Hi, we need a new robot for next season's 30 lb class: a radio-controlled combat robot with spike arms and no powered weapon. It should win by holding spinners and wedges away from itself and shoving them about. We're a small team building one for ourselves. The whole thing, shop work included, should stay near $3,000. We mend things at the pit table with hand tools and a soldering iron, so the drive has to run on spares from a car breaker or hobby shop. A flat battery or a bad wheel should be changed within ten minutes.

The class limit is 13.6 kg all up, and the arena gate passes 850 mm wide by 600 mm long. If a robot 350 mm wide or more rams the middle of our front or either side, it must stop at least 150 mm short of our body. Reckon with a 20 g ram on one front arm, and a 250 N shove by hand on the end of a side arm or on the top. It will get thrown, so it must survive a 300 mm drop and keep driving upside down. The floor is steel, with seams up to 3 mm high. I want at least 0.8 m/s on open floor, a 70 N push, and two three-minute bouts on a charge. Full ahead, stop and full astern on each side is enough for our driver.

Marshals must be able to cut all drive power by hand from outside, either way up and clear of anything that turns. A light must show that power is on, and the drive must stop if the radio signal is lost. We're keeping our three-channel 75 MHz FM transmitter and our chargers, which only do nickel-metal hydride packs of 12 V and 4.8 V.

## Design

**Loads from the bout**

1. *Budget the mass at 12.5 kg.* That leaves 1.1 kg under the class limit. A 20 g ram is then 12.5 × 9.81 × 20 = 2,450 N, so one front rod is designed for 2,500 N. For a landing on one tyre I take 800 N, about 6.5 times the robot's weight. That is an assumption for the drop test to settle.

**Holding opponents off**

2. *Use arms on a ring frame, not thick armour.* Walls of 3 mm steel would weigh about 5.0 kg (1,270 × 167 × 3 mm), against 1.1 kg in 2 mm aluminium. The extra 3.9 kg breaks the limit and still lets a spinner touch the body. So a light shell stands inside a ring of 25.4 mm square steel tube, which carries two front rods and four side spikes.

3. *Set reach and spacing from the opponent's width.* The rods reach 166 mm past the front rail and stand 260 mm apart. The spikes reach 181 mm and stand 244.5 mm apart. A 350 mm front, square on and central, meets both arms of a pair.

4. *Make the arms of 19.05 × 1.5 mm tube.* Along a rod, 2,500 N over 83 mm² is 30 MPa. Across a spike's point, 250 N × 181 mm over a section modulus of 337 mm³ gives 134 MPa at the rail, against 235 MPa yield. The arms pass through both walls of the rail, and wedges of frame tube brace them. The rods end in blunt welded plugs. The spikes carry hardened C45 tips on cross bolts, so a tip can be replaced.

5. *Hold the front rail beside each rod.* A rod socket takes most of the rail's front and rear faces, and the section modulus falls from about 1,030 to 380 mm³. Held only at its ends, the rail would see 105 N m / 380 mm³, about 280 MPa, which is over yield. An M5 base screw 16 mm to one side and an M6 shell bolt 18 mm to the other therefore tie it to the base plate. The frame must be proof-loaded before release.

**Driving either way up**

6. *Two wheels, not four.* Two more wheels at 1.1 kg each would already bring 14.7 kg, before their motors.

7. *Use 229 mm pneumatic wheels on car window-lift motors.* The motors suit the budget and come from any breaker. At 85 rpm a 229 mm wheel gives 1.0 m/s; a 150 mm wheel would give 0.67 m/s and miss the target. The lid lies 210 mm above the floor, so the tyres stand 19 mm proud of it.

8. *Check torque at each wheel.* A 70 N push needs 35 N × 0.1145 m = 4.0 N m. The motor is rated for 3 N m running and stalls at 10 N m, so it can push that hard, but only for short spells.

9. *Give each wheel its own bearing.* Hung on the motor's 12 mm shaft, the wheel would load it with 800 N × 41 mm = 33 N m, or 193 MPa, and its plain journal would take the whole blow. Instead, a C45 hub runs in a double-row 30 × 55 × 19 bearing, mostly inside the rim. The pinion sits in the hub's socket with 0.2 mm play a side and carries only torque.

10. *Turn the motor brackets into keels.* Each is 4 mm sheet, 300 mm long at the foot, and stiffens the 3 mm base plate. Two 8 mm X-shaped braces join the pair. Their screw rows are 50 mm apart, so a landing's 800 N × 45 mm = 36 N m, taken about the braces' ends, becomes about 360 N at each of four screws.

11. *Catch the rocking body on skids.* Four HDPE skids hang 5 mm above the unloaded tyres' lowest point. The body rocks onto one pair, whose 6 mm ramps climb a 3 mm seam. With one pair on the seam and the other on the floor, the line between their soles lies 1.5 mm above the floor at the axle. Tyres that sag about 1.5 mm hold the soles' level at 3.5 mm there, so the skids can't lift them off the floor. Upside down, a seam would catch the 4 mm heads of the lid's screws, so four more skids, 14 mm high with the same ramps, stand on the lid. Their soles too end 5 mm short of the tyres.

**Switching two motors with common parts**

12. *Relays, not electronic speed controllers.* A controller gives finer control, but the driver doesn't need it and the team can't mend it with a soldering iron. Two changeover relays reverse each motor. A servo turns a cam between two microswitches, which switch only the coils. Two radio channels work the servos; the third works a failsafe that opens the coil supply. A reversing relay that welds shut would drive on without its coil, so a 70 A main relay, held in by the same failsafe, feeds all four.

13. *Size the supply for both motors stalled.* That is 40 A, so the ten-cell pack is rated 45 A, with a 40 A fuse and 12 AWG wire. At an average of 150 W, 12.5 A × 0.1 h uses 1.25 Ah of its 3 Ah. The receiver has its own 4.8 V pack.

14. *Put the cut-off in the rear wall.* A removable link sits in a 68 × 72 mm finger well, away from both wheels, with the radio switch, the charging socket and a power lamp.

**How the pieces are made**

With one robot to build, nothing may need a mould or a special die.

- Frame: S235 tube, sawn, drilled and MIG-welded. Mitres and copes let the pieces locate each other.
- Shell: 2 mm 5052 aluminium, punched and embossed on a turret press; the walls and the lid's two angles are folded. Lozenges stay clear of bends and screw heads.
- Brackets, battery tray and bridge: 5052 sheet, lasered and folded, with inside radii no smaller than the sheet.
- Base plate and cross braces: 6061, lasered, then drilled; the braces are tapped.
- Hubs, bearing supports, spigot rings, tips, plugs and skids: turned. Surfaces that centre the bearing support are cut in one set-up.
- Cams: milled acetal. Switch plate: routed polycarbonate. Relay board: FR4 with heavy copper; its four reversing relays are not drawn.
- Bought: gearmotors, wheels, bearings, servos, switches, main relay, lamps, packs, radio parts, connectors and fasteners.

**Cables**

The loom runs between the motors and passes the bridge through two grommets. No cable crosses a moving joint. The motors are a mirrored pair, so the left leads cross to make both wheels drive forward.

**Order of assembly**

1. Weld and finish the frame; bolt in the tips.
2. Fit skids, brackets, relay board, motors and cross braces to the base plate.
3. Build the switch plate, set the switches, and fit it on its rubber mounts.
4. Fit fuse, battery tray and the bridge with its radio; lay the loom.
5. Screw on the frame with fourteen M5 screws.
6. Slide on each wheel with its bearing; drive three screws through the rim's windows.
7. Strap in the battery. Rivet the two angles under the lid, bolt on its four skids and screw it to the riveted walls; lower this shell and fit four nuts. The link goes in last.

For service, the link comes out first; then those four nuts free the shell and lay the battery open. Three more screws free a wheel, which slides 13 mm outward and lifts out.

**Check against the brief**

- 13.6 kg: to be tested. The budget is 12.5 kg, but the parts add up to an estimated 13.2 kg, without the four undrawn relays.
- Gate: met, 745 × 522 mm.
- 150 mm stand-off: met upright, 166 mm in front and 181 mm at the sides, if the opponent's front is upright and reaches down to the arms, 29 mm above the floor with the body level and up to 41 mm at the front when it rocks back. Missed against a wedge, whose toe slides under the arms, and longer ones would still ride up its slope: their ends need upright feet that follow the floor over its seams, and a trial must show whether a wedge lifts those too. Missed upside down: the arms are then 200 mm up, and a low robot passes under them. Six more tubes (0.74 kg) would break the weight limit, so the team must say: does it have to hold that way up too? A flat face coming diagonally gets within about 85 mm of a front corner, an off-centre ram can miss a spike, and the rear has no arms.
- 20 g on a front rod: to be tested, because of the rail's sockets. At 13.2 kg the ram is 2,590 N, slightly over the design load, so the proof load must be raised to the finished robot's ram.
- 250 N on a spike: to be tested. The tube passes; the rail's welds and mitres need proof-loading. From about 440 N across the point the tube starts to yield, and at about 600 N it gives way.
- 250 N on the lid: met. If its ends hinge, the strip between the wheel openings takes 250 N × 303 mm / 4 = 18.9 N m. Alone it would see 230 MPa, yield at about 195 MPa and could sag onto the radio's cable ties 11 mm below. Two 15 × 15 × 2 mm angles riveted underneath, with 216 mm³ between them, bring that to about 90 MPa and the sag to about 2 mm.
- 300 mm drop: not shown, and to be tested. The fall brings 13.2 × 9.81 × 0.3 = 39 J. In a level landing the tyres give only 5 mm before the skids touch, so the skids and the plate or lid behind them take most of it. Their load must first be worked out, and base plate, lid and skid screws checked for it. A spike can land first too, and needs the same sum.
- Upside down: to be tested. The tyres stand 5 mm proud of the lid's skids, but the aerial must bend under the robot.
- 3 mm seams: to be tested with the real tyre sag, either way up.
- 0.8 m/s: met on open floor, 1.0 m/s unloaded and still 0.8 m/s at 2 N m a wheel, well above rolling drag.
- 70 N push: to be tested. Grip gives about 86 N at a friction of 0.7 if the skids carry nothing, but long pushing can open the motors' thermal cut-outs.
- Two bouts: met while the average draw stays under 30 A; 150 W is 12.5 A.
- Hand cut-off: met either way up. The link's grip ends 1.5 mm outside the rear wall.
- Light: met either way up. Upside down, the lamp in the lid's notch faces the floor, so a second one beside the link shines out through the finger well at the back.
- Loss of signal: to be tested.
- Ten-minute changes: to be tested.
- Spares: partly met. Motors and relays come from a breaker, servos, packs and radio from a hobby shop; hubs, wheels and bearings do not. Will one complete spare wheel, with hub and bearing, do instead?
- Transmitter and chargers: met, with a three-channel 75 MHz FM receiver and NiMH packs of 12 V and 4.8 V.
- $3,000: not costed. Window-lift motors, relays, stock tube and punched or folded sheet serve it, but parts and shop work have yet to be priced, before anything is ordered.

**Open points**

- The model that follows still lacks the arm feet. They add weight, as do the undrawn relays, with 0.4 kg left for both.
- They hold up its release.

design.py (build123d, millimetres) builds the pieces and their assembly, and ends with product, the parts list, where each made piece names the folder of its shop programs. Its other words: bodies: what moves as one, the first standing still; joins: how the copies of a body hold; joints: a tree, each at 0 in the pose drawn; holds_by: the pair that keeps a setting, or hand, or load; couples: gears, screws, belts and cables; followers: pushed along until they touch; rolls: how it runs on the floor; cables: drawn only; order: each copy with the way it comes from, and how far; show: about six seconds of the product at work; comes_out: pulls right out; along: threaded on before the wire is fixed; in_place: wound, tied or threaded where it sits; yearly: how many are made in a year; spec: the ratings, loads, sizes and flows of such a product; drives: what moves each axis; unit: two parts of one bought reducer or screw; tolerances: datums, sizes and fits that matter, by piece. Part 1 of 3:

FILE: design.py
"""A two-wheeled, invertible 30 lb combat robot. A tread-plate shell stands in a spiked frame of perforated tube."""
import math
from functools import cache

from build123d import *


# Shell and lid
SHELL_W, SHELL_L, LID_TOP = 330, 305, 210
SKIN, SKIN_BEND = 2, 2  # sheet and its inside bend radius
TOP_FLANGE, CORNER_FLANGE, FOOT_FLANGE, CORNER_RELIEF = 22, 24, 25, 1  # top and corner flanges
TAB_W, TAB_REACH, TAB_RELIEF = 30, 24, 3  # the side wall's tabs under the lid
SKIRT, SKIRT_NOTCH, SIDE_SETBACK = 23, 6, 1  # the side wall reaches down inside the frame
PEG_W, PEG_Y, PEG_SLOT = 30, 90, (3.5, 34)  # two pegs of each skirt stand in slots of the base plate and back it against a blow
VALVE_HOLE, WELL_W, WELL_H, WELL_Z = 36, 68, 72, 138  # a pump's way through each side wall, and the finger well in the rear wall
RIVET_IN, RIVET_HEIGHTS, RIVET_HOLE = 14, (24, 84, 144), 4.9
OPENING_IN, OPENING_OUT, OPENING_L = 61, 154, 156
OPENING_BEVEL, OPENING_SLANT = 23, 18  # length and angle of the cut across each outer corner
NOTCH_DEPTH, NOTCH_L, NOTCH_Y = 12, 23, -33
LID_SCREW_X, LID_SCREW_Y, LID_SCREW_MID, TAB_Y = 151, 141, 85, 97
ANGLE_X, ANGLE_LEG, ANGLE_L, ANGLE_RIVET, ANGLE_RIVET_YS = 32, 15, 254, 6, (-115, -40, 40, 115)  # two angles stiffen the lid between the wheel openings
TREAD_PITCH, TREAD_ROW, TREAD_TOP = 37.5, 20, 22  # lattice of the lozenges; top row below the wall's edge
LOZENGE_L, LOZENGE_SHORT, LOZENGE_W, LOZENGE_H = 26, 11, 2.4, 1.4
BEND_MARGIN, EDGE_MARGIN, HEAD_MARGIN = 7, 3, 6  # plain sheet beside bends, edges and screws
EDGE_BREAK = 0.3  # chamfer on the cut edges of shell and rails that a hand meets

# Frame: 1 in square tube and 3/4 in round tube
TUBE, TUBE_WALL, TUBE_CORNER = 25.4, 1.5, 2.5
PERF, PERF_PITCH = 9, 25.4
ROD_D, ROD_WALL, ROD_L, ROD_SOCKET = 19.05, 1.5, 188.5, 19.2
ROD_X, FRONT_SPIKE_Y = 130, -128
SHELL_GAP, SHELL_BOLT_X, BRACE_SETBACK = 1, 148, 6
SLEEVE_D, SLEEVE_WALL, SLEEVE_HOLE = 10, 1.5, 10.2  # keeps a shell bolt from crushing the rail
TIP_L, TIP_D, TIP_NOSE, TIP_BOLT = 18, 17.5, 3, 10
SHANK_D, TIP_SHANK, PLUG_SHANK = 15.7, 25, 8
PLUG_HEAD, LEAD_IN = 3, 0.8

# Base plate and skids
FLOOR_GAP, BASE_T, BASE_INSET, BASE_CORNER = 13, 3, 4, 8
SLOT_IN, SLOT_OUT, SLOT_L = 71, 156, 144  # wheel slots, with room round the tread and to draw a wheel off its pinion
SKID_LIFT = 5
SKID_D, SKID_SOLE, SKID_RAMP, SKID_X, SKID_Y, SKID_BORE, SKID_FLOOR = 36, 16, 6, 80, 140, 11, 3
LID_SKID_X, LID_SKID_Y = 118, 120  # between the lid's screws

# Wheel: 2.80/2.50-4 knobby tyre on a split rim
WHEEL_D, TYRE_W, WHEEL_X = 229, 70, 109
KNOBS, GROOVE_W, GROOVE_DEPTH, RIB_W, CROWN_W = 40, 6.5, 3.5, 6, 30
TYRE_T, BEAD_D, RIM_W, RIM_FLANGE_D, RIM_T = 7, 100, 48, 120, 1.5
RIM_BORE, RIM_PCD, RIM_WINDOW, HUB_PCD, VALVE_D, VALVE_R, VALVE_Z = 25, 78, 12, 48, 8, 40, 9

# Window-lift gearmotor, from its mounting face
DRUM_D, DRUM_FRONT, DRUM_BACK, NOSE_D, NOSE_L = 78, 8, 32, 28, 4
LUG_R, LUG_D, LUG_L, LUG_THREAD, LUG_ANGLES = 45, 14, 26, 12, (30, 150, 270)  # three M6 mounting points
WORM_UP, WORM_BACK, WORM_D, WORM_END = 33, 22, 20, 22
CAN_D, CAN_FLATS, CAN_START, CAN_L, CAN_FLANGE = 46, 36, 48, 70, 6
WORM_RATIO, WORM_THREAD, WORM_L, GEAR_W, RUN = 62, 10, 24, 12, 0.3  # worm and wheel are drawn without their teeth
ROTOR_D, ROTOR_START, ROTOR_L, ROTOR_SLOTS, ROTOR_SHAFT, COMMUTATOR_D = 30, 68, 38, 10, 7, 16
LEAD_X, LEAD_Y, LEAD_PITCH = 55, 2, 8  # the motor's terminals
OUTPUT_D, PINION_TEETH, PINION_ROOT, PINION_TIP, TOOTH_W, PINION_START, PINION_L = 12, 8, 14.9, 23.4, 4.3, 5, 11

# Motor brackets: two keels from end rail to end rail, braced to each other in front of the axle and behind it
BRACKET_X, BRACKET_T, BRACKET_TOP = 64, 4, 175
BRACKET_BEND, BRACKET_W, BRACKET_FOOT, BRACKET_LIP, BRACKET_LIP_W, BRACKET_SHOULDER = 5, 116, 32, 30, 44, 146
KEEL_L, KEEL_H, KEEL_BEVEL, KEEL_ROOT = 300, 34, 12, 5
FOOT_X, FOOT_BOLT_YS, BRIDGE_SCREW_X, BRIDGE_SCREW_Y = 46, (20, 142), 47, 13
WINDOW_D, WINDOW_Y, WINDOW_Z = 26, 24, 56
CROSS_T, CROSS_Y, CROSS_Z, CROSS_SCREWS, CROSS_ARM, CROSS_KNEE, CROSS_ROOT, CROSS_THREAD, CROSS_DRILL = 8, 50, 58, 50, 14, 50, 6, 13.5, 16

# Wheel bearing: it carries the hub by itself, and the pinion only turns it
BEARING_BORE, BEARING_OD, BEARING_W, INNER_RING, OUTER_RING, BEARING_X = 30, 55, 19, 40, 40.5, 77.5  # 3006-2RS, double row
SHAFT_GROOVE, SHAFT_GROOVE_W, SHAFT_CLIP_T, SHAFT_CLIP_BAND, SHAFT_CLIP_GAP = 28.6, 1.6, 1.5, 3, 4.2  # DIN 471 30 x 1.5
SUPPORT_D, SUPPORT_FLANGE_D, SUPPORT_FLANGE_T, SUPPORT_FLAT, SHOULDER_T, SHOULDER_D = 65, 92, 6, 38.5, 2.5, 50  # its flats clear the motor's screws
SPIGOT_D, SPIGOT_L, SPIGOT_WEB, SPIGOT_RECESS = 40, 3.5, 2.5, 48  # the ring that centres the bearing support on the gearmotor's nose
NOSE_PLAY, SPIGOT_PLAY, RING_PLAY, RING_END_PLAY = 0.1, 0.2, 0.05, 0.2
HUB_X, HUB_SHOULDER, HUB_FLANGE_D, HUB_FLANGE_T, PILOT_D, PILOT_L = 71.5, 36, 62, 7, 24.8, 4
SOCKET_PLAY, SOCKET_DEPTH, SOCKET_LEAD = 0.2, 10, 0.5  # a side round the pinion: more than the ring lets the two run out of line

# Switch plate: two standard servos, each with a cam between two V3 roller switches
DECK_W, DECK_L, DECK_T, DECK_Y, DECK_CORNER, DECK_HOLE = 134, 80, 3, 100, 10, 12  # its corners clear the brackets' webs as it sways
MOUNT_D, MOUNT_H, MOUNT_PLATE, MOUNT_STUD, MOUNT_Y, DECK_PILLAR_H = 15, 15, 1.5, 10, 32, 25  # the pillars hold the servos' screws clear of the keels as the rubber gives
SERVO_X, SERVO_SWING = 27, 45
SERVO_L, SERVO_W, SERVO_UP, SERVO_DOWN, SERVO_AXIS, SERVO_EARS, SERVO_EAR_T = 40.4, 20, 10, 26.7, 10.1, 54.5, 2.5
SERVO_HOLES, SERVO_COLLAR, SERVO_COLLAR_H, SERVO_LEAD, SPLINE_D, SPLINE_H = (49.5, 10), 13, 1.6, 4, 5.9, 3.8
SERVO_EAR_HOLE, SERVO_NOTCH, WASHER_T = 4.4, 5, 0.5  # the play in its ears sets a cam midway between its rollers
HORN_D, HORN_H, HORN_REACH, HORN_W, HORN_T, HORN_PLAY = 8.6, 5.3, 10, 4.4, 2, 0.1  # the servo's single-arm horn on its 25-tooth spline, cut short; it keys the cam
CAM_BASE, CAM_LIFT, CAM_DWELL, CAM_NOSE, CAM_T, CAM_GAP = 9, 2.7, 48, 2, 8, 0.5  # a roller trips after 1.7 +/- 0.6 and bottoms after 3
SWITCH_TRIM = 1.2  # each way, in the slot of the screw under a roller
V3_L, V3_H, V3_T, V3_HOLES, V3_PLUNGER, V3_TAB, V3_COMMON, V3_OPEN = 27.8, 15.9, 10.3, (22.2, 10.3), 6.3, 8, -9, -1.5
V3_HINGE, V3_LEVER, V3_TILT, V3_SWING, V3_ROLLER, V3_RISE, SPACER_H = (-11.5, 8.2), 25, 6.9, 6.8, 4.8, 3.6, 10

# Relay board
VOLTS, STALL_AMPS = 12, 20  # each motor
BOARD_W, BOARD_L, BOARD_T, BOARD_CORNER, BOARD_HOLE, BOARD_SCREW_Y, PILLAR_H = 120, 90, 1.6, 3, 4.3, 38, 15
SUPPLY_SOCKET, MOTOR_SOCKETS = (0, -34), [(-28.5, 25), (28.5, 25)]
SAFETY_SOCKET, SWITCH_SOCKETS = (22, -34), [(-10, 39), (10, 39)]
MAIN_RELAY_AT, MAIN_RELAY = (0, -8), (28, 28, 25)
XT60_L, XT60_W, XT60_H, XT60_WELL, XT60_HEAD, XT60_PITCH, XT60_PIN = 15.6, 8.2, 16, 8, 8, 7.2, 4.5
PLUG_GRIP = 0.02
XH_L, XH_W, XH_H, XH_HEAD, XH_PITCH = 12.4, 5.8, 7, 3, 2.5  # JST XH, four poles

# Drive battery (ten sub-C cells) and fuse
CELL_D, PACK_ROWS, PACK_H, PACK_Y, PAD_T, PAD_HOLE = 23, (5, 2), 45, -104, 10, 10
POLE_X, POLE_D, POLE_H = 46, 8, 8
TRAY_T, TRAY_H, TRAY_GAP, TRAY_SCREW_Y = 2, 32, 1, 12
STRAP_X, STRAP_W, STRAP_T = 28, 16, 1.5
FUSE_AT, HOLDER_L, HOLDER_W, HOLDER_H, HOLDER_EAR, HOLDER_SCREWS, HOLDER_LEADS = (0, -66), 36, 14, 20, 3, 48, 28
FUSE_L, FUSE_W, FUSE_H, FUSE_IN = 19, 5, 18, 10  # ATO blade

# Bridge over the motors: lamp, radio and aerial. Its tail folds down behind them as the panel for link, second lamp, radio switch and charging socket
BRIDGE_T, BRIDGE_BEND, BRIDGE_FRONT, BRIDGE_REAR, BRIDGE_CORNER = 3, 3, -66, 40, 4
PANEL_W, PANEL_H, PANEL_Y, GROMMETS = 64, 72, 123, [(-39, -55), (0, 64)]
LINK_AT, TOGGLE_AT, JACK_AT, WELL_LAMP_AT = (0, 27), (-12, 60), (15, 60), (18, 27)  # across the panel, and down from its top
JACK_D, JACK_THREAD, JACK_L, JACK_NUT = 8, 8, 13, (13, 4)  # for a 5.5 x 2.1 barrel plug
GROMMET_HOLE, GROMMET_BORE, GROMMET_D, GROMMET_LIP = 12, 8, 16, 2
LINK_FLANGE, LINK_SCREWS, LINK_BODY, LINK_GRIP = (34, 12, 3), 25, 10, 28
LAMP_Y, LAMP_D, LAMP_L, LAMP_RISE, PANEL_NUT = -28, 8, 35, 26, 2  # it stands up between two nuts and shines through the right notch
TOGGLE_D, TOGGLE_BUSH, TOGGLE_CASE, TOGGLE_TAG, TOGGLE_TAGS = 6, 9, (13.2, 7.9, 9.7), 4.2, (-4.7, 0)
TOGGLE_PIVOT, TOGGLE_BALL, TOGGLE_LEVER, TOGGLE_THROW = 6.9, 4.3, 11, 25
RADIO_W, RADIO_H, RADIO_PAD_T, RX_PACK_L, RX_PACK_Y = 57, 15, 3, 51, -37
RECEIVER_W, FAILSAFE_W, RECEIVER_L, RECEIVER_Y, PORT_PITCH = 30, 25, 42, 15, 5
SERVO_PLUG, SERVO_PLUG_IN, TIE_W, TIE_T = (2.6, 14, 8), 5, 4.8, 1.3
AERIAL_AT, AERIAL_D, AERIAL_FOOT = (-64, -52), 2.6, 8
AERIAL_CURVE = [(0, 8), (0, 50), (-1, 84), (-6, 115), (-7, 132)]

# Fasteners
CLEAR = {3: 3.4, 4: 4.5, 5: 5.5, 6: 6.6}
WIDE = {4: 5, 6: 7}  # clearance where a pattern crosses bends or welds
PITCH = {3: 0.5, 4: 0.7, 5: 0.8, 6: 1}
CLINCH_HOLE = {4: 5.4, 5: 6.4, 6: 8.7}

# Sizes that follow
BASE_TOP = FLOOR_GAP + BASE_T
RAIL_Z, RAIL_TOP = BASE_TOP + TUBE / 2, BASE_TOP + TUBE
FRAME_W, FRAME_L = SHELL_W + 2 * (SHELL_GAP + TUBE), SHELL_L + 2 * TUBE
SIDE_RAIL_X, END_RAIL_Y = (FRAME_W - TUBE) / 2, (FRAME_L - TUBE) / 2
REAR_SPIKE_Y = (FRAME_L - FRAME_W) / 2 + ROD_X  # as far from its corner as a front rod, so that one brace fits both
SPIKE_MID = (FRONT_SPIKE_Y + REAR_SPIKE_Y) / 2
BASE_SCREW_YS = [SPIKE_MID + k * PERF_PITCH for k in (-3, 0, 3)]
END_PERFS = [(k + 0.5) * PERF_PITCH for k in range(-5, 5)]
BASE_SCREW_XS = [END_PERFS[k] for k in (0, 2, -3, -1)]  # the outer ones flank the rods with the shell bolts, the inner ones hold the keels' ends
CORNER_LEG, SPIKE_LEG = FRAME_W / 2 - ROD_X - BRACE_SETBACK, FRAME_L / 2 + FRONT_SPIKE_Y
WALL_TOP = LID_TOP - SKIN
WALL_H, END_W, SIDE_L, FOLD = WALL_TOP - RAIL_TOP, SHELL_W - 2 * SKIN, SHELL_L - 2 * SIDE_SETBACK, SKIN + SKIN_BEND
END_SCREW_XS = [-LID_SCREW_X, -LID_SCREW_MID, 0, LID_SCREW_MID, LID_SCREW_X]
LID_SCREWS = [(x, s * LID_SCREW_Y) for s in (-1, 1) for x in END_SCREW_XS] + [(s * LID_SCREW_X, y) for s in (-1, 1) for y in (-TAB_Y, TAB_Y)]
RIVET_Y, NOTCH_X = SHELL_L / 2 - RIVET_IN, OPENING_IN - NOTCH_DEPTH / 2
AXLE_Z = WHEEL_D / 2
AXLE_H = AXLE_Z - BASE_TOP
SKID_H, FOOT_TOP, BRACKET_FACE = FLOOR_GAP - SKID_LIFT, BASE_TOP + BRACKET_T, BRACKET_X + BRACKET_T
LID_SKID_H = WHEEL_D - SKID_LIFT - LID_TOP
FLANGE_FACE, BEARING_SEAT = WHEEL_X - RIM_T - HUB_X, BEARING_X - HUB_X  # along the hub
HUB_L, SUPPORT_SEAT, RING_L = FLANGE_FACE + PILOT_L, BEARING_X + BEARING_W - BRACKET_FACE, BEARING_X - BRACKET_FACE - RING_END_PLAY
SUPPORT_L = SUPPORT_SEAT + SHOULDER_T
SOCKET_BORE, SOCKET_TIP, SOCKET_SLOT = (size + 2 * SOCKET_PLAY for size in (PINION_ROOT, PINION_TIP, TOOTH_W))
WHEEL_DRAW = PINION_START + PINION_L - BRACKET_T + 1  # how far a wheel slides outward before it lifts out
BOARD_Z = FOOT_TOP + PILLAR_H
BOARD_TOP, DECK_Z = BOARD_Z + BOARD_T, FOOT_TOP + DECK_PILLAR_H + MOUNT_H
DECK_TOP, BRIDGE_TOP = DECK_Z + DECK_T, BRACKET_TOP + BRIDGE_T
SPLINE_TOP, CAM_Z = SERVO_UP + SERVO_COLLAR_H + SPLINE_H, SERVO_UP + SERVO_COLLAR_H + CAM_GAP
ROLLER_AT = Vector(V3_HINGE) + Vector(V3_LEVER, V3_RISE).rotate(Axis.Z, V3_TILT)
SWITCH_OFF = CAM_BASE + V3_ROLLER / 2 + ROLLER_AT.Y
PACK_L, PACK_W = (n * CELL_D for n in PACK_ROWS)
PACK_Z = FOOT_TOP + TRAY_T + PAD_T
TRAY_L, TRAY_W = PACK_L + 2 * (TRAY_GAP + TRAY_T), PACK_W + 2 * (TRAY_GAP + TRAY_T)
RADIO_Z = BRIDGE_TOP + RADIO_PAD_T
RECEIVER_X, FAILSAFE_X = (RECEIVER_W - RADIO_W) / 2, (RADIO_W - FAILSAFE_W) / 2

UP, DOWN = (Align.CENTER, Align.CENTER, Align.MIN), (Align.CENTER, Align.CENTER, Align.MAX)
FLIP = Rot(180, 0, 0)


def corners(x, y):
    return [(sx * x, sy * y) for sx in (-1, 1) for sy in (-1, 1)]


def polar(radius, angles):
    return [(radius * math.cos(math.radians(a)), radius * math.sin(math.radians(a))) for a in angles]


def folded(middle, t, r):
    """Section of a sheet that is folded square along this middle line, with inside radius r."""
    points = [Vector(p) for p in middle]
    ways = [(b - a).normalized() for a, b in zip(points, points[1:])]
    lefts = [Vector(-w.Y, w.X) for w in ways]
    shifts = [lefts[0], *(a + b for a, b in zip(lefts, lefts[1:])), lefts[-1]]
    turns = [a.cross(b).Z for a, b in zip(ways, ways[1:])]
    with BuildSketch() as section:
        with BuildLine():
            faces = [[p + n * s * t / 2 for p, n in zip(points, shifts)] for s in (1, -1)]
            for s, face in zip((1, -1), faces):
                FilletPolyline(*face, radius=[r + t / 2 * (1 - s * turn) for turn in turns])
            Line(faces[0][0], faces[1][0])
            Line(faces[0][-1], faces[1][-1])
        make_face()
    return section.sketch


# ---------------------------------------------------------------- frame
def square_tube(long_side, upright_holes, level_holes):
    """Perforated tube along X, mitred at both ends, its long face toward +Y. Holes: (x, diameter)."""
    with BuildPart() as tube:
        with BuildSketch(Plane.YZ):
            RectangleRounded(TUBE, TUBE, TUBE_CORNER)
            RectangleRounded(TUBE - 2 * TUBE_WALL, TUBE - 2 * TUBE_WALL, TUBE_CORNER - TUBE_WALL, mode=Mode.SUBTRACT)
        extrude(amount=long_side / 2, both=True)
        with BuildSketch():
            Trapezoid(long_side, TUBE, 45, rotation=180)
        extrude(amount=TUBE, both=True, mode=Mode.INTERSECT)
        for plane, holes in ((Plane.XY, upright_holes), (Plane.XZ, level_holes)):
            with BuildSketch(plane):
                for x, d in holes:
                    with Locations((x, 0)):
                        Circle(d / 2)
            extrude(amount=TUBE, both=True, mode=Mode.SUBTRACT)
    return tube.part


def end_rail_holes(sockets):
    return [(x, PERF) for x in END_PERFS if x not in BASE_SCREW_XS], [(k * PERF_PITCH, PERF) for k in range(-4, 5)] + [(x, ROD_SOCKET) for x in sockets]


def side_rail_holes():
    """X runs to the rear."""
    row = [SPIKE_MID + k * PERF_PITCH for k in range(-5, 7)]
    upright = [(y, PERF) for y in row if y not in BASE_SCREW_YS]
    return upright, [(SPIKE_MID + (k + 0.5) * PERF_PITCH, PERF) for k in range(-4, 4)] + [(y, ROD_SOCKET) for y in (FRONT_SPIKE_Y, REAR_SPIKE_Y)]


# Fixings, as (x, hole in the lower wall, hole in the upper): a sleeve or a screw's head drops through and seats on the lower wall.
END_FIXINGS = [(s * SHELL_BOLT_X, WIDE[6], SLEEVE_HOLE) for s in (-1, 1)] + [(x, CLEAR[5], PERF) for x in BASE_SCREW_XS]
SIDE_FIXINGS = [(y, CLEAR[5], PERF) for y in BASE_SCREW_YS]


def rail(length, holes, fixings):
    with BuildPart() as part:
        add(square_tube(length, *holes))
        for x, lower, upper in fixings:
            with Locations((x, 0, 0)):
                Cylinder(lower / 2, TUBE, align=DOWN, mode=Mode.SUBTRACT)
                Cylinder(upper / 2, TUBE, align=UP, mode=Mode.SUBTRACT)
        mouths = [e for e in part.edges().filter_by(GeomType.CIRCLE) if math.isclose(math.hypot(e.arc_center.Y, e.arc_center.Z), TUBE / 2)]
        chamfer([e for e in mouths if round(2 * e.radius, 1) in (PERF, SLEEVE_HOLE)], EDGE_BREAK)
    return part.part


def make_front_rail():
    return rail(FRAME_W, end_rail_holes((-ROD_X, ROD_X)), END_FIXINGS)


def make_rear_rail():
    return rail(FRAME_W, end_rail_holes(()), END_FIXINGS)


@cache
def make_left_rail():
    return rail(FRAME_L, side_rail_holes(), SIDE_FIXINGS)


def make_right_rail():
    with BuildPart() as part:
        add(mirror(make_left_rail(), Plane.YZ, mode=Mode.PRIVATE))
    return part.part


def make_crush_sleeve():
    return ring(SLEEVE_D, SLEEVE_D - 2 * SLEEVE_WALL, TUBE - TUBE_WALL)


BRACE_HOLES = [(s * PERF_PITCH / 2, PERF) for s in (-1, 1)], [(0, PERF)]


def cope_axis(leg, setback):
    """The axis of the rod that a brace's +X end is notched for."""
    return Axis(Vector(leg / math.sqrt(2), TUBE / 2) + Vector(1, -1).normalized() * setback, (-1, -1, 0))


def brace(leg, setback):
    axis = cope_axis(leg, setback)
    with BuildPart() as part:
        add(square_tube(leg * math.sqrt(2), *BRACE_HOLES))
        with BuildSketch(Plane(axis.position, z_dir=axis.direction)):
            Circle(ROD_SOCKET / 2)
        extrude(amount=3 * TUBE, both=True, mode=Mode.SUBTRACT)
    return part.part


def make_corner_brace():
    return brace(CORNER_LEG, BRACE_SETBACK)


def make_spike_brace():
    return brace(SPIKE_LEG, 0)


def make_front_rod():
    with BuildPart() as rod:
        with BuildSketch():
            Circle(ROD_D / 2)
            Circle(ROD_D / 2 - ROD_WALL, mode=Mode.SUBTRACT)
        extrude(amount=ROD_L)
    return rod.part


def make_side_spike():
    with BuildPart() as spike:
        add(make_front_rod())
        with Locations((0, 0, ROD_L - TIP_BOLT)):
            Cylinder(CLEAR[4] / 2, 2 * ROD_D, rotation=(90, 0, 0), mode=Mode.SUBTRACT)
    return spike.part


def tip_ogive():
    """Radius of the flank that runs from the shoulder into the round nose, and the (r, z) where the two meet."""
    flank = ((TIP_L - TIP_NOSE) ** 2 + (TIP_D / 2) ** 2 - TIP_NOSE**2) / (TIP_D - 2 * TIP_NOSE)
    share = TIP_NOSE / (flank - TIP_NOSE)
    return flank, ((flank - TIP_D / 2) * share, (TIP_L - TIP_NOSE) * (1 + share))


def make_spike_tip():
    flank, blend = tip_ogive()
    with BuildPart() as tip:
        with BuildSketch(Plane.XZ):
            with BuildLine():
                Polyline((0, TIP_L), (0, -TIP_SHANK), (SHANK_D / 2 - LEAD_IN, -TIP_SHANK), (SHANK_D / 2, LEAD_IN - TIP_SHANK), (SHANK_D / 2, 0), (TIP_D / 2, 0))
                RadiusArc((TIP_D / 2, 0), blend, -flank)
                RadiusArc(blend, (0, TIP_L), -TIP_NOSE)
            make_face()
        revolve(axis=Axis.Z)
        with Locations((0, 0, -TIP_BOLT)):
            Cylinder(CLEAR[4] / 2, 2 * ROD_D, rotation=(90, 0, 0), mode=Mode.SUBTRACT)
    return tip.part


def make_rod_plug():
    with BuildPart() as plug:
        Cylinder(ROD_D / 2, PLUG_HEAD, align=UP)
        Cylinder(SHANK_D / 2, PLUG_SHANK, align=DOWN)
        rims = plug.edges().filter_by(GeomType.CIRCLE).group_by(Axis.Z)
        chamfer(rims[0] + rims[-1], LEAD_IN)
    return plug.part


# ---------------------------------------------------------------- shell
def tread(field, first_row, keep_clear=()):
    """(x, y, angle, length) of each lozenge inside field and off the boxes to keep clear; where a whole one has no room, its half."""

    def fits(x, y, length):
        reach = (length - LOZENGE_W) / 2 * math.cos(math.radians(45)) + LOZENGE_W / 2 + LOZENGE_H
        x0, y0, x1, y1 = field
        return x0 + reach <= x <= x1 - reach and y0 + reach <= y <= y1 - reach and not any(a - reach < x < c + reach and b - reach < y < d + reach for a, b, c, d in keep_clear)

    found, half = [], (LOZENGE_L - LOZENGE_SHORT) / 2 * math.cos(math.radians(45))
    for row in range(-9, 10):
        lean = -1 if row % 2 else 1
        for column in range(-5, 5):
            x, y = (column + row % 2 / 2) * TREAD_PITCH, first_row + row * TREAD_ROW
            choices = [(x, y, LOZENGE_L), *((x + s * half, y + s * lean * half, LOZENGE_SHORT) for s in (-1, 1))]
            found += [(u, v, 45 * lean, length) for u, v, length in choices if fits(u, v, length)][:1]
    return found


def head_room(places):
    return [(x - HEAD_MARGIN, y - HEAD_MARGIN, x + HEAD_MARGIN, y + HEAD_MARGIN) for x, y in places]


@cache
def lozenge(length):
    with BuildPart() as bar:
        with BuildSketch():
            SlotOverall(length + 2 * LOZENGE_H, LOZENGE_W + 2 * LOZENGE_H)
        extrude(amount=LOZENGE_H, taper=45)
    return bar.part


def embossed(panel, lozenges):
    """The panel, whose outer face lies at z = SKIN, with the lozenges raised from behind."""
    with BuildPart() as part:
        add(panel)
        for z, mode in ((SKIN, Mode.ADD), (0, Mode.SUBTRACT)):
            add([Pos(x, y, z) * Rot(0, 0, angle) * lozenge(length) for x, y, angle, length in lozenges], mode=mode)
    return part.part


WELL = (-WELL_W / 2, WELL_Z - RAIL_TOP - WELL_H / 2, WELL_W / 2, WELL_Z - RAIL_TOP + WELL_H / 2)


def margined(boxes, m=EDGE_MARGIN):
    return [(x0 - m, y0 - m, x1 + m, y1 + m) for x0, y0, x1, y1 in boxes]


def end_wall_tread(windows=()):
    edge = FOLD + BEND_MARGIN
    return tread((edge - END_W / 2, edge, END_W / 2 - edge, WALL_H - edge), WALL_H - TREAD_TOP, margined(windows, 2 * SKIN))


SIDE_RIVETS = [(s * RIVET_Y, h) for s in (-1, 1) for h in RIVET_HEIGHTS]
VALVE_PORT = (VALVE_R, AXLE_Z - RAIL_TOP)


def side_wall_tread():
    port = tuple(v + s * VALVE_HOLE / 2 for s in (-1, 1) for v in VALVE_PORT)
    return tread((EDGE_MARGIN - SIDE_L / 2, EDGE_MARGIN, SIDE_L / 2 - EDGE_MARGIN, WALL_H - FOLD - BEND_MARGIN), WALL_H - TREAD_TOP, head_room(SIDE_RIVETS) + margined([port]))


def lid_windows():
    """(x0, y0, x1, y1) of the two wheel openings and of their notches."""
    right = [(OPENING_IN, -OPENING_L / 2, OPENING_OUT, OPENING_L / 2), (OPENING_IN - NOTCH_DEPTH, NOTCH_Y - NOTCH_L / 2, OPENING_IN, NOTCH_Y + NOTCH_L / 2)]
    return right + [(-x1, y0, -x0, y1) for x0, y0, x1, y1 in right]


def lid_bevels():
    """The corners of the triangle that stays in each outer corner of the openings: square corner, on the end, on the side."""
    along, across = polar(OPENING_BEVEL, [OPENING_SLANT])[0]
    return [[(sx * (OPENING_OUT - u), sy * (OPENING_L / 2 - v)) for u, v in ((0, 0), (across, 0), (0, along))] for sx, sy in corners(1, 1)]


LID_SKIDS = corners(LID_SKID_X, LID_SKID_Y)
LID_RIVETS = [(s * (ANGLE_X + ANGLE_RIVET), y) for s in (-1, 1) for y in ANGLE_RIVET_YS]


def lid_tread():
    m, r = EDGE_MARGIN, SKID_D / 2
    skids = [(x - r, y - r, x + r, y + r) for x, y in LID_SKIDS]
    return tread((m - SHELL_W / 2, m - SHELL_L / 2, SHELL_W / 2 - m, SHELL_L / 2 - m), 0, margined(lid_windows() + skids) + head_room(LID_SCREWS + LID_RIVETS))


FOOT_HOLES = [(x, PERF) for x in END_PERFS] + [(s * SHELL_BOLT_X, WIDE[6]) for s in (-1, 1)]


def end_wall(windows):
    """X across, Y up from the rail, Z outward. The foot flange folds out, the others in."""
    mid, inset = SKIN / 2, FOLD + CORNER_RELIEF
    with BuildPart() as wall:
        with BuildSketch(Plane.YZ):
            add(folded([(mid, SKIN + FOOT_FLANGE), (mid, mid), (WALL_H - mid, mid), (WALL_H - mid, SKIN - TOP_FLANGE)], SKIN, SKIN_BEND))
        extrude(amount=END_W / 2 - inset, both=True)
        with BuildSketch(Plane.XZ.offset(-inset)):
            x = END_W / 2 - mid
            add(folded([(-x, SKIN - CORNER_FLANGE), (-x, mid), (x, mid), (x, SKIN - CORNER_FLANGE)], SKIN, SKIN_BEND))
        extrude(amount=2 * inset - WALL_H)
        with BuildSketch(Plane.XZ):
            for x, d in FOOT_HOLES:
                with Locations((x, SKIN + TUBE / 2)):
                    Circle(d / 2)
            with Locations(*[(x, SKIN + LID_SCREW_Y - SHELL_L / 2) for x in END_SCREW_XS]):
                Circle(CLINCH_HOLE[4] / 2)
        extrude(amount=-WALL_H, mode=Mode.SUBTRACT)
        chamfer([e for e in wall.edges().filter_by(GeomType.CIRCLE) if math.isclose(2 * e.radius, PERF) and math.isclose(e.arc_center.Y, SKIN)], EDGE_BREAK)
        with BuildSketch(Plane.YZ):
            with Locations(*[(h, SKIN - RIVET_IN) for h in RIVET_HEIGHTS]):
                Circle(RIVET_HOLE / 2)
        extrude(amount=END_W, both=True, mode=Mode.SUBTRACT)
        for x0, y0, x1, y1 in windows:
            with Locations((x0, y0)):
                Box(x1 - x0, y1 - y0, SKIN, align=Align.MIN, mode=Mode.SUBTRACT)
    return embossed(wall.part, end_wall_tread(windows))


def make_end_wall():
    return end_wall([])


def make_rear_wall():
    return end_wall([WELL])


def make_side_wall():
    mid = SKIN / 2
    with BuildPart() as wall:
        with BuildSketch():
            Rectangle(SIDE_L, WALL_H, align=(Align.CENTER, Align.MIN))
            Rectangle(SIDE_L - 2 * SKIRT_NOTCH, SKIRT, align=(Align.CENTER, Align.MAX))
            with Locations((-PEG_Y, 0), (PEG_Y, 0)):
                Rectangle(PEG_W, RAIL_TOP - FLOOR_GAP, align=(Align.CENTER, Align.MAX))
            with Locations(VALVE_PORT):
                Circle(VALVE_HOLE / 2, mode=Mode.SUBTRACT)
            with Locations((-TAB_Y, WALL_H), (TAB_Y, WALL_H)):
                Rectangle(TAB_W + 2 * TAB_RELIEF, 2 * (FOLD + SKIN), mode=Mode.SUBTRACT)
            with Locations(*SIDE_RIVETS):
                Circle(RIVET_HOLE / 2, mode=Mode.SUBTRACT)
        extrude(amount=SKIN)
        with BuildSketch(Plane.YZ.offset(-TAB_Y), Plane.YZ.offset(TAB_Y)):
            add(folded([(WALL_H - 2 * FOLD, mid), (WALL_H - mid, mid), (WALL_H - mid, SKIN - TAB_REACH)], SKIN, SKIN_BEND))
        extrude(amount=TAB_W / 2, both=True)
        with BuildSketch(Plane.XZ):
            with Locations(*[(s * TAB_Y, SKIN + LID_SCREW_X - SHELL_W / 2) for s in (-1, 1)]):
                Circle(CLINCH_HOLE[4] / 2)
        extrude(amount=-WALL_H, mode=Mode.SUBTRACT)
    return embossed(wall.part, side_wall_tread())


def make_lid():
    with BuildPart() as lid:
        with BuildSketch():
            Rectangle(SHELL_W, SHELL_L)
            for x0, y0, x1, y1 in lid_windows():
                with Locations((x0, y0)):
                    Rectangle(x1 - x0, y1 - y0, align=Align.MIN, mode=Mode.SUBTRACT)
            for bevel in lid_bevels():
                Polygon(*bevel, align=None)
            for d, places in ((WIDE[4], LID_SCREWS), (CLEAR[5], LID_SKIDS), (RIVET_HOLE, LID_RIVETS)):
                with Locations(*places):
                    Circle(d / 2, mode=Mode.SUBTRACT)
        extrude(amount=SKIN)
    return embossed(lid.part, lid_tread())


def make_lid_angle():
    """Its flat leg lies under the lid at z = 0; the other hangs down at the outer edge."""
    mid = SKIN / 2
    with BuildPart() as angle:
        with BuildSketch(Plane.XZ):
            add(folded([(0, -mid), (ANGLE_LEG - mid, -mid), (ANGLE_LEG - mid, -ANGLE_LEG)], SKIN, SKIN_BEND))
        extrude(amount=ANGLE_L / 2, both=True)
        with Locations(*[(ANGLE_RIVET, y) for y in ANGLE_RIVET_YS]):
            Hole(RIVET_HOLE / 2)
    return angle.part


# ---------------------------------------------------------------- base
RAIL_SCREWS = [(s * SIDE_RAIL_X, y) for s in (-1, 1) for y in BASE_SCREW_YS] + [(x, s * END_RAIL_Y) for s in (-1, 1) for x in BASE_SCREW_XS]
SHELL_BOLTS = corners(SHELL_BOLT_X, END_RAIL_Y)
FOOT_BOLTS = [p for y in FOOT_BOLT_YS for p in corners(FOOT_X, y)]
BOARD_SCREWS = corners(FOOT_X, BOARD_SCREW_Y)
MOUNTS = [(x, DECK_Y + y) for x, y in corners(FOOT_X, MOUNT_Y)]
TRAY_HOLES = corners(FOOT_X, TRAY_SCREW_Y)
TRAY_BOLTS = [(x, PACK_Y + y) for x, y in TRAY_HOLES]
HOLDER_BOLTS = [(FUSE_AT[0] + s * HOLDER_SCREWS / 2, FUSE_AT[1]) for s in (-1, 1)]
SKIDS = corners(SKID_X, SKID_Y)


def make_base_plate():
    holes = [(WIDE[6], SHELL_BOLTS), (CLEAR[6], FOOT_BOLTS), (CLEAR[5], SKIDS), (CLEAR[4], BOARD_SCREWS + MOUNTS), (CLINCH_HOLE[5], RAIL_SCREWS), (CLINCH_HOLE[4], TRAY_BOLTS + HOLDER_BOLTS)]
    with BuildPart() as plate:
        with BuildSketch():
            RectangleRounded(FRAME_W - 2 * BASE_INSET, FRAME_L - 2 * BASE_INSET, BASE_CORNER)
            with Locations(*[(s * (SLOT_IN + SLOT_OUT) / 2, 0) for s in (-1, 1)]):
                RectangleRounded(SLOT_OUT - SLOT_IN, SLOT_L, BASE_CORNER, mode=Mode.SUBTRACT)
            with Locations(*corners((SHELL_W - SKIN) / 2, PEG_Y)):
                RectangleRounded(*PEG_SLOT, 1, mode=Mode.SUBTRACT)
            for d, places in holes:
                with Locations(*places):
                    Circle(d / 2, mode=Mode.SUBTRACT)
        extrude(amount=BASE_T)
    return plate.part


def skid(height):
    """Its sole is up. The ramp rises higher than a floor seam."""
    with BuildPart() as puck:
        Cylinder(SKID_D / 2, height - SKID_RAMP, align=UP)
        with Locations((0, 0, height)):
            Cone(SKID_D / 2, SKID_SOLE / 2, SKID_RAMP, align=DOWN)
            CounterBoreHole(CLEAR[5] / 2, SKID_BORE / 2, height - SKID_FLOOR)
    return puck.part


def make_skid():
    return skid(SKID_H)


def make_lid_skid():
    return skid(LID_SKID_H)


# ---------------------------------------------------------------- wheel drive
LUGS, RIM_BOLTS = polar(LUG_R, LUG_ANGLES), polar(RIM_PCD / 2, LUG_ANGLES)
SUPPORT_SCREWS = polar(RIM_PCD / 2, [angle + 60 for angle in LUG_ANGLES])  # a key reaches them through the rim's three windows
HUB_SCREWS = polar(HUB_PCD / 2, range(45, 360, 90))
CROSS_HOLES = [(y, CROSS_Z - AXLE_Z + z) for y, z in corners(CROSS_Y, CROSS_SCREWS / 2)]
LIP_H = BRACKET_TOP - AXLE_Z


def bracket_outline(bottom, top):
    """The motor bracket's web with its holes, about the axle, run on down to bottom and up to top."""
    keel, neck = KEEL_H - AXLE_H, LIP_H - 2 * BRACKET_T - BRACKET_BEND
    half = [(KEEL_L / 2, bottom), (KEEL_L / 2, keel - KEEL_BEVEL), (KEEL_L / 2 - KEEL_BEVEL, keel), (BRACKET_W / 2, keel), (BRACKET_W / 2, BRACKET_SHOULDER - AXLE_Z), (BRACKET_LIP_W / 2, neck), (BRACKET_LIP_W / 2, top)]
    holes = [(SPIGOT_D + SPIGOT_PLAY, [(0, 0)]), (CLEAR[6], LUGS), (CLINCH_HOLE[6], SUPPORT_SCREWS), (CLEAR[4], CROSS_HOLES), (WINDOW_D, [(s * WINDOW_Y, WINDOW_Z - AXLE_Z) for s in (-1, 1)])]
    with BuildSketch() as web:
        Polygon(*half, *[(-x, y) for x, y in half[::-1]], align=None)
        fillet(web.vertices().filter_by(lambda v: math.dist((abs(v.X), v.Y), half[3]) < 1), KEEL_ROOT)
        for d, places in holes:
            with Locations(*places):
                Circle(d / 2, mode=Mode.SUBTRACT)
    return web.sketch


def bracket_holes():
    """(x, distance from the web's inner face, diameter) in the foot and in the lip. Both ends have all holes, so that one bracket fits both sides."""
    foot = {(s * y, BRACKET_X - FOOT_X, d) for d, places in ((CLEAR[6], FOOT_BOLTS), (CLEAR[4], BOARD_SCREWS + MOUNTS + TRAY_BOLTS)) for x, y in places for s in (-1, 1)}
    return sorted(foot), [(s * BRIDGE_SCREW_Y, BRACKET_X - BRIDGE_SCREW_X, CLINCH_HOLE[4]) for s in (-1, 1)]


def make_motor_bracket():
    """About the axle: Y up, Z toward the wheel."""
    mid, (foot, lip) = BRACKET_T / 2, bracket_holes()
    with BuildPart() as bracket:
        with BuildSketch(Plane.YZ):
            add(folded([(mid - AXLE_H, BRACKET_T - BRACKET_FOOT), (mid - AXLE_H, mid), (LIP_H - mid, mid), (LIP_H - mid, BRACKET_T - BRACKET_LIP)], BRACKET_T, BRACKET_BEND))
        extrude(amount=KEEL_L / 2, both=True)
        extrude(bracket_outline(-AXLE_H, LIP_H), amount=BRACKET_FOOT, both=True, mode=Mode.INTERSECT)
        for holes, reach in ((foot, AXLE_H), (lip, -LIP_H)):
            with BuildSketch(Plane.XZ):
                for x, back, d in holes:
                    with Locations((x, -back)):
                        Circle(d / 2)
            extrude(amount=reach, mode=Mode.SUBTRACT)
    return bracket.part


def cross_outline():
    arm, knee = CROSS_ARM / 2, CROSS_SCREWS / 2
    half = [(CROSS_KNEE, knee - arm), (BRACKET_X, knee - arm), (BRACKET_X, knee + arm), (CROSS_KNEE, knee + arm)]
    with BuildSketch() as cross:
        Polygon(*half, *[(-x, -y) for x, y in half], align=None)
        mirror(about=Plane.YZ)
        fillet(cross.vertices().filter_by(lambda v: abs(v.X) < CROSS_KNEE / 2), CROSS_ROOT)
    return cross.sketch


def make_cross_brace():
    """Its diagonals take a side blow's sway and the wheels' tilting moments off the brackets' webs."""
    with BuildPart() as cross:
        extrude(cross_outline(), amount=CROSS_T)
        with Locations(*[Pos(x, y, CROSS_T / 2) * Rot(0, math.copysign(90, x), 0) for x, y in corners(BRACKET_X, CROSS_SCREWS / 2)]):
            Cylinder(4 / 2, CROSS_THREAD, align=DOWN, mode=Mode.SUBTRACT)  # M4
            Cylinder((4 - PITCH[4]) / 2, CROSS_DRILL, align=DOWN, mode=Mode.SUBTRACT)
    return cross.part


def pinion_outline(root, tip, tooth):
    with BuildSketch() as outline:
        Circle(root / 2)
        with PolarLocations(0, PINION_TEETH // 2, angular_range=180):
            SlotOverall(tip, tooth)
    return outline.sketch


def hub_profile():
    """(r, z) from the socket's mouth to the pilot's end."""
    c, seat, back, groove, shoulder = LEAD_IN, BEARING_BORE / 2, FLANGE_FACE - HUB_FLANGE_T, BEARING_SEAT - SHAFT_GROOVE_W, BEARING_SEAT + BEARING_W
    return [(seat - c, 0), (seat, c), (seat, groove), (SHAFT_GROOVE / 2, groove), (SHAFT_GROOVE / 2, BEARING_SEAT), (seat, BEARING_SEAT), (seat, shoulder), (HUB_SHOULDER / 2, shoulder), (HUB_SHOULDER / 2, back),
            (HUB_FLANGE_D / 2 - c, back), (HUB_FLANGE_D / 2, back + c), (HUB_FLANGE_D / 2, FLANGE_FACE - c), (HUB_FLANGE_D / 2 - c, FLANGE_FACE),
            (PILOT_D / 2, FLANGE_FACE), (PILOT_D / 2, HUB_L - c), (PILOT_D / 2 - c, HUB_L)]


def make_hub():
    with BuildPart() as hub:
        with BuildSketch(Plane.XZ):
            Polygon((SOCKET_BORE / 2, 0), *hub_profile(), (SOCKET_BORE / 2, HUB_L), align=None)
        revolve(axis=Axis.Z)
        extrude(pinion_outline(SOCKET_BORE, SOCKET_TIP, SOCKET_SLOT), amount=SOCKET_DEPTH, mode=Mode.SUBTRACT)
        chamfer(hub.faces().sort_by(Axis.Z)[0].inner_wires()[0].edges(), SOCKET_LEAD)
        with Locations(*[(x, y, FLANGE_FACE) for x, y in HUB_SCREWS]):
            Cylinder(6 / 2, HUB_FLANGE_T, align=DOWN, mode=Mode.SUBTRACT)  # M6
    return hub.part


def make_bearing_support():
    """Its flange lies on the motor bracket at z = 0."""
    with BuildPart() as support:
        Cylinder(SUPPORT_D / 2, SUPPORT_L, align=UP)
        chamfer(support.edges().group_by(Axis.Z)[-1], LEAD_IN)
        with BuildSketch():
            Circle(SUPPORT_FLANGE_D / 2)
            with PolarLocations(SUPPORT_FLAT, len(LUGS), start_angle=LUG_ANGLES[0]):
                Rectangle(LUG_D, SUPPORT_FLANGE_D, align=(Align.MIN, Align.CENTER), mode=Mode.SUBTRACT)
            with Locations(*SUPPORT_SCREWS):
                Circle(CLEAR[6] / 2, mode=Mode.SUBTRACT)
        extrude(amount=SUPPORT_FLANGE_T)
        with Locations(FLIP):
            CounterBoreHole(SHOULDER_D / 2, BEARING_OD / 2, SUPPORT_SEAT)
        Cone(BEARING_OD / 2 + LEAD_IN, BEARING_OD / 2, LEAD_IN, align=UP, mode=Mode.SUBTRACT)
    return support.part


def make_spigot_ring():
    """It slips over the gearmotor's nose, lies on the bracket at z = 0, and backs the bearing's outer ring."""
    with BuildPart() as spigot:
        Cylinder((BEARING_OD - RING_PLAY) / 2, RING_L, align=UP)
        chamfer(spigot.edges().group_by(Axis.Z)[-1], LEAD_IN)
        Cylinder(SPIGOT_D / 2, SPIGOT_L, align=DOWN)
        with Locations((0, 0, RING_L)):
            CounterBoreHole((NOSE_D + NOSE_PLAY) / 2, SPIGOT_RECESS / 2, RING_L - SPIGOT_WEB)
    return spigot.part


def tyre_section(inset):
    tall = (WHEEL_D - BEAD_D) / 2
    with BuildSketch() as section:
        with Locations(((WHEEL_D + BEAD_D) / 4, 0)):
            RectangleRounded(tall - 2 * inset, TYRE_W - 2 * inset, 30 - inset)
    return section.sketch


def make_tyre():
    with BuildSketch() as groove:  # runs from the centre rib down over the shoulder
        add(tyre_section(-1))
        add(tyre_section(GROOVE_DEPTH), mode=Mode.SUBTRACT)
        with Locations((WHEEL_D / 2 - 20, RIB_W / 2)):
            Rectangle(TYRE_W, TYRE_W, align=Align.MIN, mode=Mode.INTERSECT)
    with BuildPart() as cutter:
        with BuildSketch(Plane.XZ):
            add(groove.sketch)
        extrude(amount=GROOVE_W / 2, both=True)
    with BuildPart() as tyre:
        with BuildSketch(Plane.XZ):
            add(tyre_section(0))
            with Locations((BEAD_D / 2, 0)):
                Rectangle(RIM_FLANGE_D - BEAD_D, RIM_W, align=(Align.MIN, Align.CENTER))
                Rectangle(2 * TYRE_T + 6, RIM_W / 2, mode=Mode.SUBTRACT)  # open between the beads
            add(tyre_section(TYRE_T), mode=Mode.SUBTRACT)
            with Locations((0, RIM_W), (0, -RIM_W)):
                Rectangle(RIM_FLANGE_D + 2, RIM_W, mode=Mode.SUBTRACT)  # room for the rim's flanges
            for s in (-1, 1):  # a ring groove parts the crown's blocks from the shoulder's
                with Locations((WHEEL_D / 2 - 2.5, s * (CROWN_W / 2 + 1.5))):
                    Rectangle(5, 3, rotation=s * 22, mode=Mode.SUBTRACT)
        revolve(axis=Axis.Z)
        add([Rot(0, 0, k * 180 / KNOBS) * Rot(180 * (k % 2), 0, 0) * cutter.part for k in range(2 * KNOBS)], mode=Mode.SUBTRACT)
    return tyre.part


def make_inner_tube():
    with BuildPart() as tube:
        with BuildSketch(Plane.XZ):
            add(tyre_section(TYRE_T))
            add(tyre_section(TYRE_T + 1.5), mode=Mode.SUBTRACT)
        revolve(axis=Axis.Z)
        with BuildSketch(Plane.YZ.offset(VALVE_R)):
            with Locations((0, VALVE_Z)):
                Circle(VALVE_D / 2 - 0.5)
        extrude(amount=BEAD_D / 2 + TYRE_T + 1.4 - VALVE_R)
        with Locations((VALVE_R, 0, VALVE_Z - VALVE_D / 2)):
            Cylinder(VALVE_D / 2, RIM_W / 2, align=UP)
    return tube.part


def make_rim_half():
    mid = RIM_T / 2
    with BuildPart() as rim:
        with BuildSketch(Plane.XZ):
            add(folded([(RIM_BORE / 2, mid), (BEAD_D / 2 - mid, mid), (BEAD_D / 2 - mid, RIM_W / 2 + mid), (RIM_FLANGE_D / 2, RIM_W / 2 + mid)], RIM_T, 0.5))
        revolve(axis=Axis.Z)
        with Locations(*RIM_BOLTS, *HUB_SCREWS):
            Hole(CLEAR[6] / 2)
        with Locations(*SUPPORT_SCREWS):
            Hole(RIM_WINDOW / 2)
        with Locations((BEAD_D / 2, 0, VALVE_Z)):
            Cylinder(VALVE_D / 2, VALVE_D, rotation=(0, 90, 0), mode=Mode.SUBTRACT)
    return rim.part


@cache
def make_right_gear_case():
    """Mounting face at z = 0, output along +Z, worm along X above it."""
    worm = Plane((0, WORM_UP, -WORM_BACK), x_dir=(0, 1, 0), z_dir=(1, 0, 0))
    with BuildPart() as case:
        with Locations((0, 0, -DRUM_FRONT)):
            Cylinder(DRUM_D / 2, DRUM_BACK - DRUM_FRONT, align=DOWN)
        fillet(case.edges().filter_by(GeomType.CIRCLE), 3)
        with Locations((0, 0, NOSE_L)):
            Cylinder(NOSE_D / 2, NOSE_L + DRUM_BACK + 3, align=DOWN)
        chamfer(case.edges().group_by(Axis.Z)[-1], LEAD_IN)
        with Locations(*LUGS):
            Cylinder(LUG_D / 2, LUG_L, align=DOWN)
        with BuildSketch(Plane.XY.offset(-DRUM_FRONT - 4)):
            for angle in LUG_ANGLES:
                Rectangle(LUG_R, LUG_D - 4, rotation=angle, align=(Align.MIN, Align.CENTER))
        extrude(amount=DRUM_FRONT + 6 - LUG_L)
        with BuildSketch(worm.offset(-WORM_END)):
            Circle(WORM_D / 2 - 1)
        extrude(amount=WORM_END + CAN_START)
        with BuildSketch(worm.offset(CAN_START)):
            RectangleRounded(CAN_D + 4, CAN_FLATS + 2, 10)
        extrude(amount=-CAN_FLANGE)
        with Locations(*LUGS):
            Cylinder(6 / 2, LUG_THREAD, align=DOWN, mode=Mode.SUBTRACT)  # M6
        with Locations((0, 0, NOSE_L)):
            Cylinder(OUTPUT_D / 2 + 0.03, NOSE_L + DRUM_BACK + RUN, align=DOWN, mode=Mode.SUBTRACT)
        with Locations((0, 0, -WORM_BACK)):
            Cylinder(WORM_UP - 2, GEAR_W + 2 * RUN, mode=Mode.SUBTRACT)
        with Locations(worm):
            Cylinder(WORM_THREAD / 2 + 1, WORM_L + 4, mode=Mode.SUBTRACT)
            with Locations((0, 0, CAN_START)):
                Cylinder(ROTOR_SHAFT / 2 + 0.03, CAN_START + WORM_END - 3, align=DOWN, mode=Mode.SUBTRACT)
    return case.part


@cache
def make_right_motor_can():
    worm = Plane((CAN_START, WORM_UP, -WORM_BACK), x_dir=(0, 1, 0), z_dir=(1, 0, 0))
    with BuildPart() as can:
        with BuildSketch(worm):
            Circle(CAN_D / 2)
            Rectangle(CAN_D, CAN_FLATS, mode=Mode.INTERSECT)
        extrude(amount=CAN_L)
        fillet(can.faces().sort_by(Axis.X)[-1].edges(), 3)
        with BuildSketch(worm):
            Circle(WORM_D / 2 - 2)
        extrude(amount=CAN_L + 5)  # rear bush
        with Locations((LEAD_X, LEAD_Y, -WORM_BACK)):
            Box(10, WORM_UP - CAN_D / 2, 2 * LEAD_PITCH, align=(Align.CENTER, Align.MIN, Align.CENTER))  # terminal block
        with Locations(worm):
            Cylinder(ROTOR_D / 2 + 0.6, CAN_L - 3, align=UP, mode=Mode.SUBTRACT)  # the bore between the two magnets
            Cylinder(ROTOR_SHAFT / 2 + 0.03, CAN_L + 3, align=UP, mode=Mode.SUBTRACT)
    return can.part


def make_left_gear_case():
    with BuildPart() as case:
        add(mirror(make_right_gear_case(), Plane.YZ, mode=Mode.PRIVATE))
    return case.part


def make_left_motor_can():
    with BuildPart() as can:
        add(mirror(make_right_motor_can(), Plane.YZ, mode=Mode.PRIVATE))
    return can.part

def make_armature():
    """Along Z from the middle of its worm."""
    with BuildPart() as armature:
        with Locations((0, 0, 3 + RUN - WORM_END)):
            Cylinder(ROTOR_SHAFT / 2, WORM_END + CAN_START + CAN_L - 2 * RUN, align=UP)
        Cylinder(WORM_THREAD / 2, WORM_L)
        with Locations((0, 0, ROTOR_START)):
            Cylinder(COMMUTATOR_D / 2, ROTOR_START - CAN_START - 4, align=DOWN)
        with Locations((0, 0, ROTOR_START + ROTOR_L / 2)):
            Cylinder(ROTOR_D / 2 - 3, ROTOR_L + 12)  # windings
            Cylinder(ROTOR_D / 2, ROTOR_L)
            with PolarLocations(ROTOR_D / 2, ROTOR_SLOTS):
                Box(4, 2, ROTOR_L, mode=Mode.SUBTRACT)
    return armature.part


def make_worm_wheel():
    return ring(2 * (WORM_UP - RUN) - WORM_THREAD, OUTPUT_D, GEAR_W)


def make_gearmotor_pinion():
    with BuildPart() as pinion:
        with Locations((0, 0, PINION_START)):
            Cylinder(OUTPUT_D / 2, PINION_START + DRUM_BACK, align=DOWN)
        with BuildSketch(Plane.XY.offset(PINION_START)):
            add(pinion_outline(PINION_ROOT, PINION_TIP, TOOTH_W))  # round-tipped teeth
        extrude(amount=PINION_L)
        chamfer(pinion.faces().sort_by(Axis.Z)[-1].edges(), LEAD_IN / 2)
    return pinion.part


def ring(outside, bore, height):
    with BuildPart() as part:
        Cylinder(outside / 2, height, align=UP)
        Hole(bore / 2)
    return part.part


def make_bearing_inner_ring():
    return ring(INNER_RING, BEARING_BORE, BEARING_W)


def make_bearing_outer_ring():
    return ring(BEARING_OD, OUTER_RING, BEARING_W)


def make_shaft_circlip():
    with BuildPart() as clip:
        with BuildSketch():
            Circle(SHAFT_GROOVE / 2 + SHAFT_CLIP_BAND)
            with PolarLocations(SHAFT_GROOVE / 2 + 0.9 * SHAFT_CLIP_BAND, 2, start_angle=-104, angular_range=56):
                Circle(0.75 * SHAFT_CLIP_BAND)
                Circle(SHAFT_CLIP_BAND / 3, mode=Mode.SUBTRACT)  # for the pliers
            Circle(SHAFT_GROOVE / 2, mode=Mode.SUBTRACT)
            Rectangle(SHAFT_CLIP_GAP, SHAFT_GROOVE, align=(Align.CENTER, Align.MAX), mode=Mode.SUBTRACT)
        extrude(amount=SHAFT_CLIP_T)
    return clip.part


# ---------------------------------------------------------------- switch plate
SERVO_MID = SERVO_AXIS - SERVO_L / 2
SERVO_EAR_HOLES = [(SERVO_MID + x, y) for x, y in corners(SERVO_HOLES[0] / 2, SERVO_HOLES[1] / 2)]
V3_SCREWS = [(s * V3_HOLES[0] / 2, -s * V3_HOLES[1] / 2) for s in (-1, 1)]
SERVOS_ON_DECK = [Pos(-SERVO_X, 0), Pos(SERVO_X, 0) * Rot(0, 0, 180)]
SWITCHES_BY_SERVO = [Pos(-ROLLER_AT.X, -SWITCH_OFF, SPACER_H), Pos(-ROLLER_AT.X, SWITCH_OFF, SPACER_H + V3_T) * FLIP]


def spot(place, *point):
    return (place * Pos(*point)).position


def deck_holes():
    """({diameter: places}, places of the slots) in the switch plate. A switch swings about one screw and is set by the other."""
    ears = [spot(servo, *p) for servo in SERVOS_ON_DECK for p in SERVO_EAR_HOLES]
    pivots, slots = ([spot(servo * switch, *p) for servo in SERVOS_ON_DECK for switch in SWITCHES_BY_SERVO] for p in V3_SCREWS)
    return {CLEAR[4]: corners(FOOT_X, MOUNT_Y), CLEAR[3]: [(p.X, p.Y) for p in ears + pivots]}, [(p.X, p.Y) for p in slots]


def make_switch_plate():
    holes, slots = deck_holes()
    with BuildPart() as plate:
        with BuildSketch():
            RectangleRounded(DECK_W, DECK_L, DECK_CORNER)
            Circle(DECK_HOLE / 2, mode=Mode.SUBTRACT)  # for the servo leads
            with Locations(*[servo * Pos(SERVO_MID, 0) for servo in SERVOS_ON_DECK]):
                RectangleRounded(SERVO_L + 0.8, SERVO_W + 1, 2, mode=Mode.SUBTRACT)
            with Locations(*[servo * Pos(SERVO_AXIS, 0) for servo in SERVOS_ON_DECK]):
                SlotCenterToCenter(2, SERVO_NOTCH, mode=Mode.SUBTRACT)  # lets the lead pass as the servo goes in
            with Locations(*slots):
                SlotCenterToCenter(2 * SWITCH_TRIM, CLEAR[3], rotation=90, mode=Mode.SUBTRACT)
            for d, places in holes.items():
                with Locations(*places):
                    Circle(d / 2, mode=Mode.SUBTRACT)
        extrude(amount=DECK_T)
    return plate.part


def horn_outline(play=0):
    with BuildSketch() as outline:
        Circle(HORN_D / 2 + play)
        with Locations((-HORN_REACH / 2, 0)):
            SlotOverall(HORN_REACH + 2 * play, HORN_W + 2 * play)
    return outline.sketch


def make_servo_horn():
    with BuildPart() as horn:
        Cylinder(HORN_D / 2, HORN_H, align=UP)
        extrude(Pos(0, 0, HORN_H) * horn_outline(), amount=-HORN_T)
        Cylinder(SPLINE_D / 2, SPLINE_TOP - CAM_Z, align=UP, mode=Mode.SUBTRACT)  # its 25 teeth are left out
        Hole(CLEAR[3] / 2)
    return horn.part


def make_cam():
    """One wide lobe toward -X: turned either way it presses one roller, and at neutral neither."""
    lobe = CAM_BASE + CAM_LIFT
    foot = CAM_DWELL + math.degrees(math.acos(CAM_BASE / lobe))
    with BuildPart() as cam:
        with BuildSketch() as outline:
            with BuildLine():
                top = CenterArc((0, 0), lobe, 180 - CAM_DWELL, 2 * CAM_DWELL)
                base = CenterArc((0, 0), CAM_BASE, foot - 180, 360 - 2 * foot)
                Line(top @ 1, base @ 0)
                Line(base @ 1, top @ 0)
            make_face()
            fillet(outline.vertices().group_by(Axis.X)[0], CAM_NOSE)
        extrude(amount=CAM_T)
        extrude(horn_outline(HORN_PLAY), amount=HORN_H, mode=Mode.SUBTRACT)
        Hole(CLEAR[3] / 2)
    return cam.part
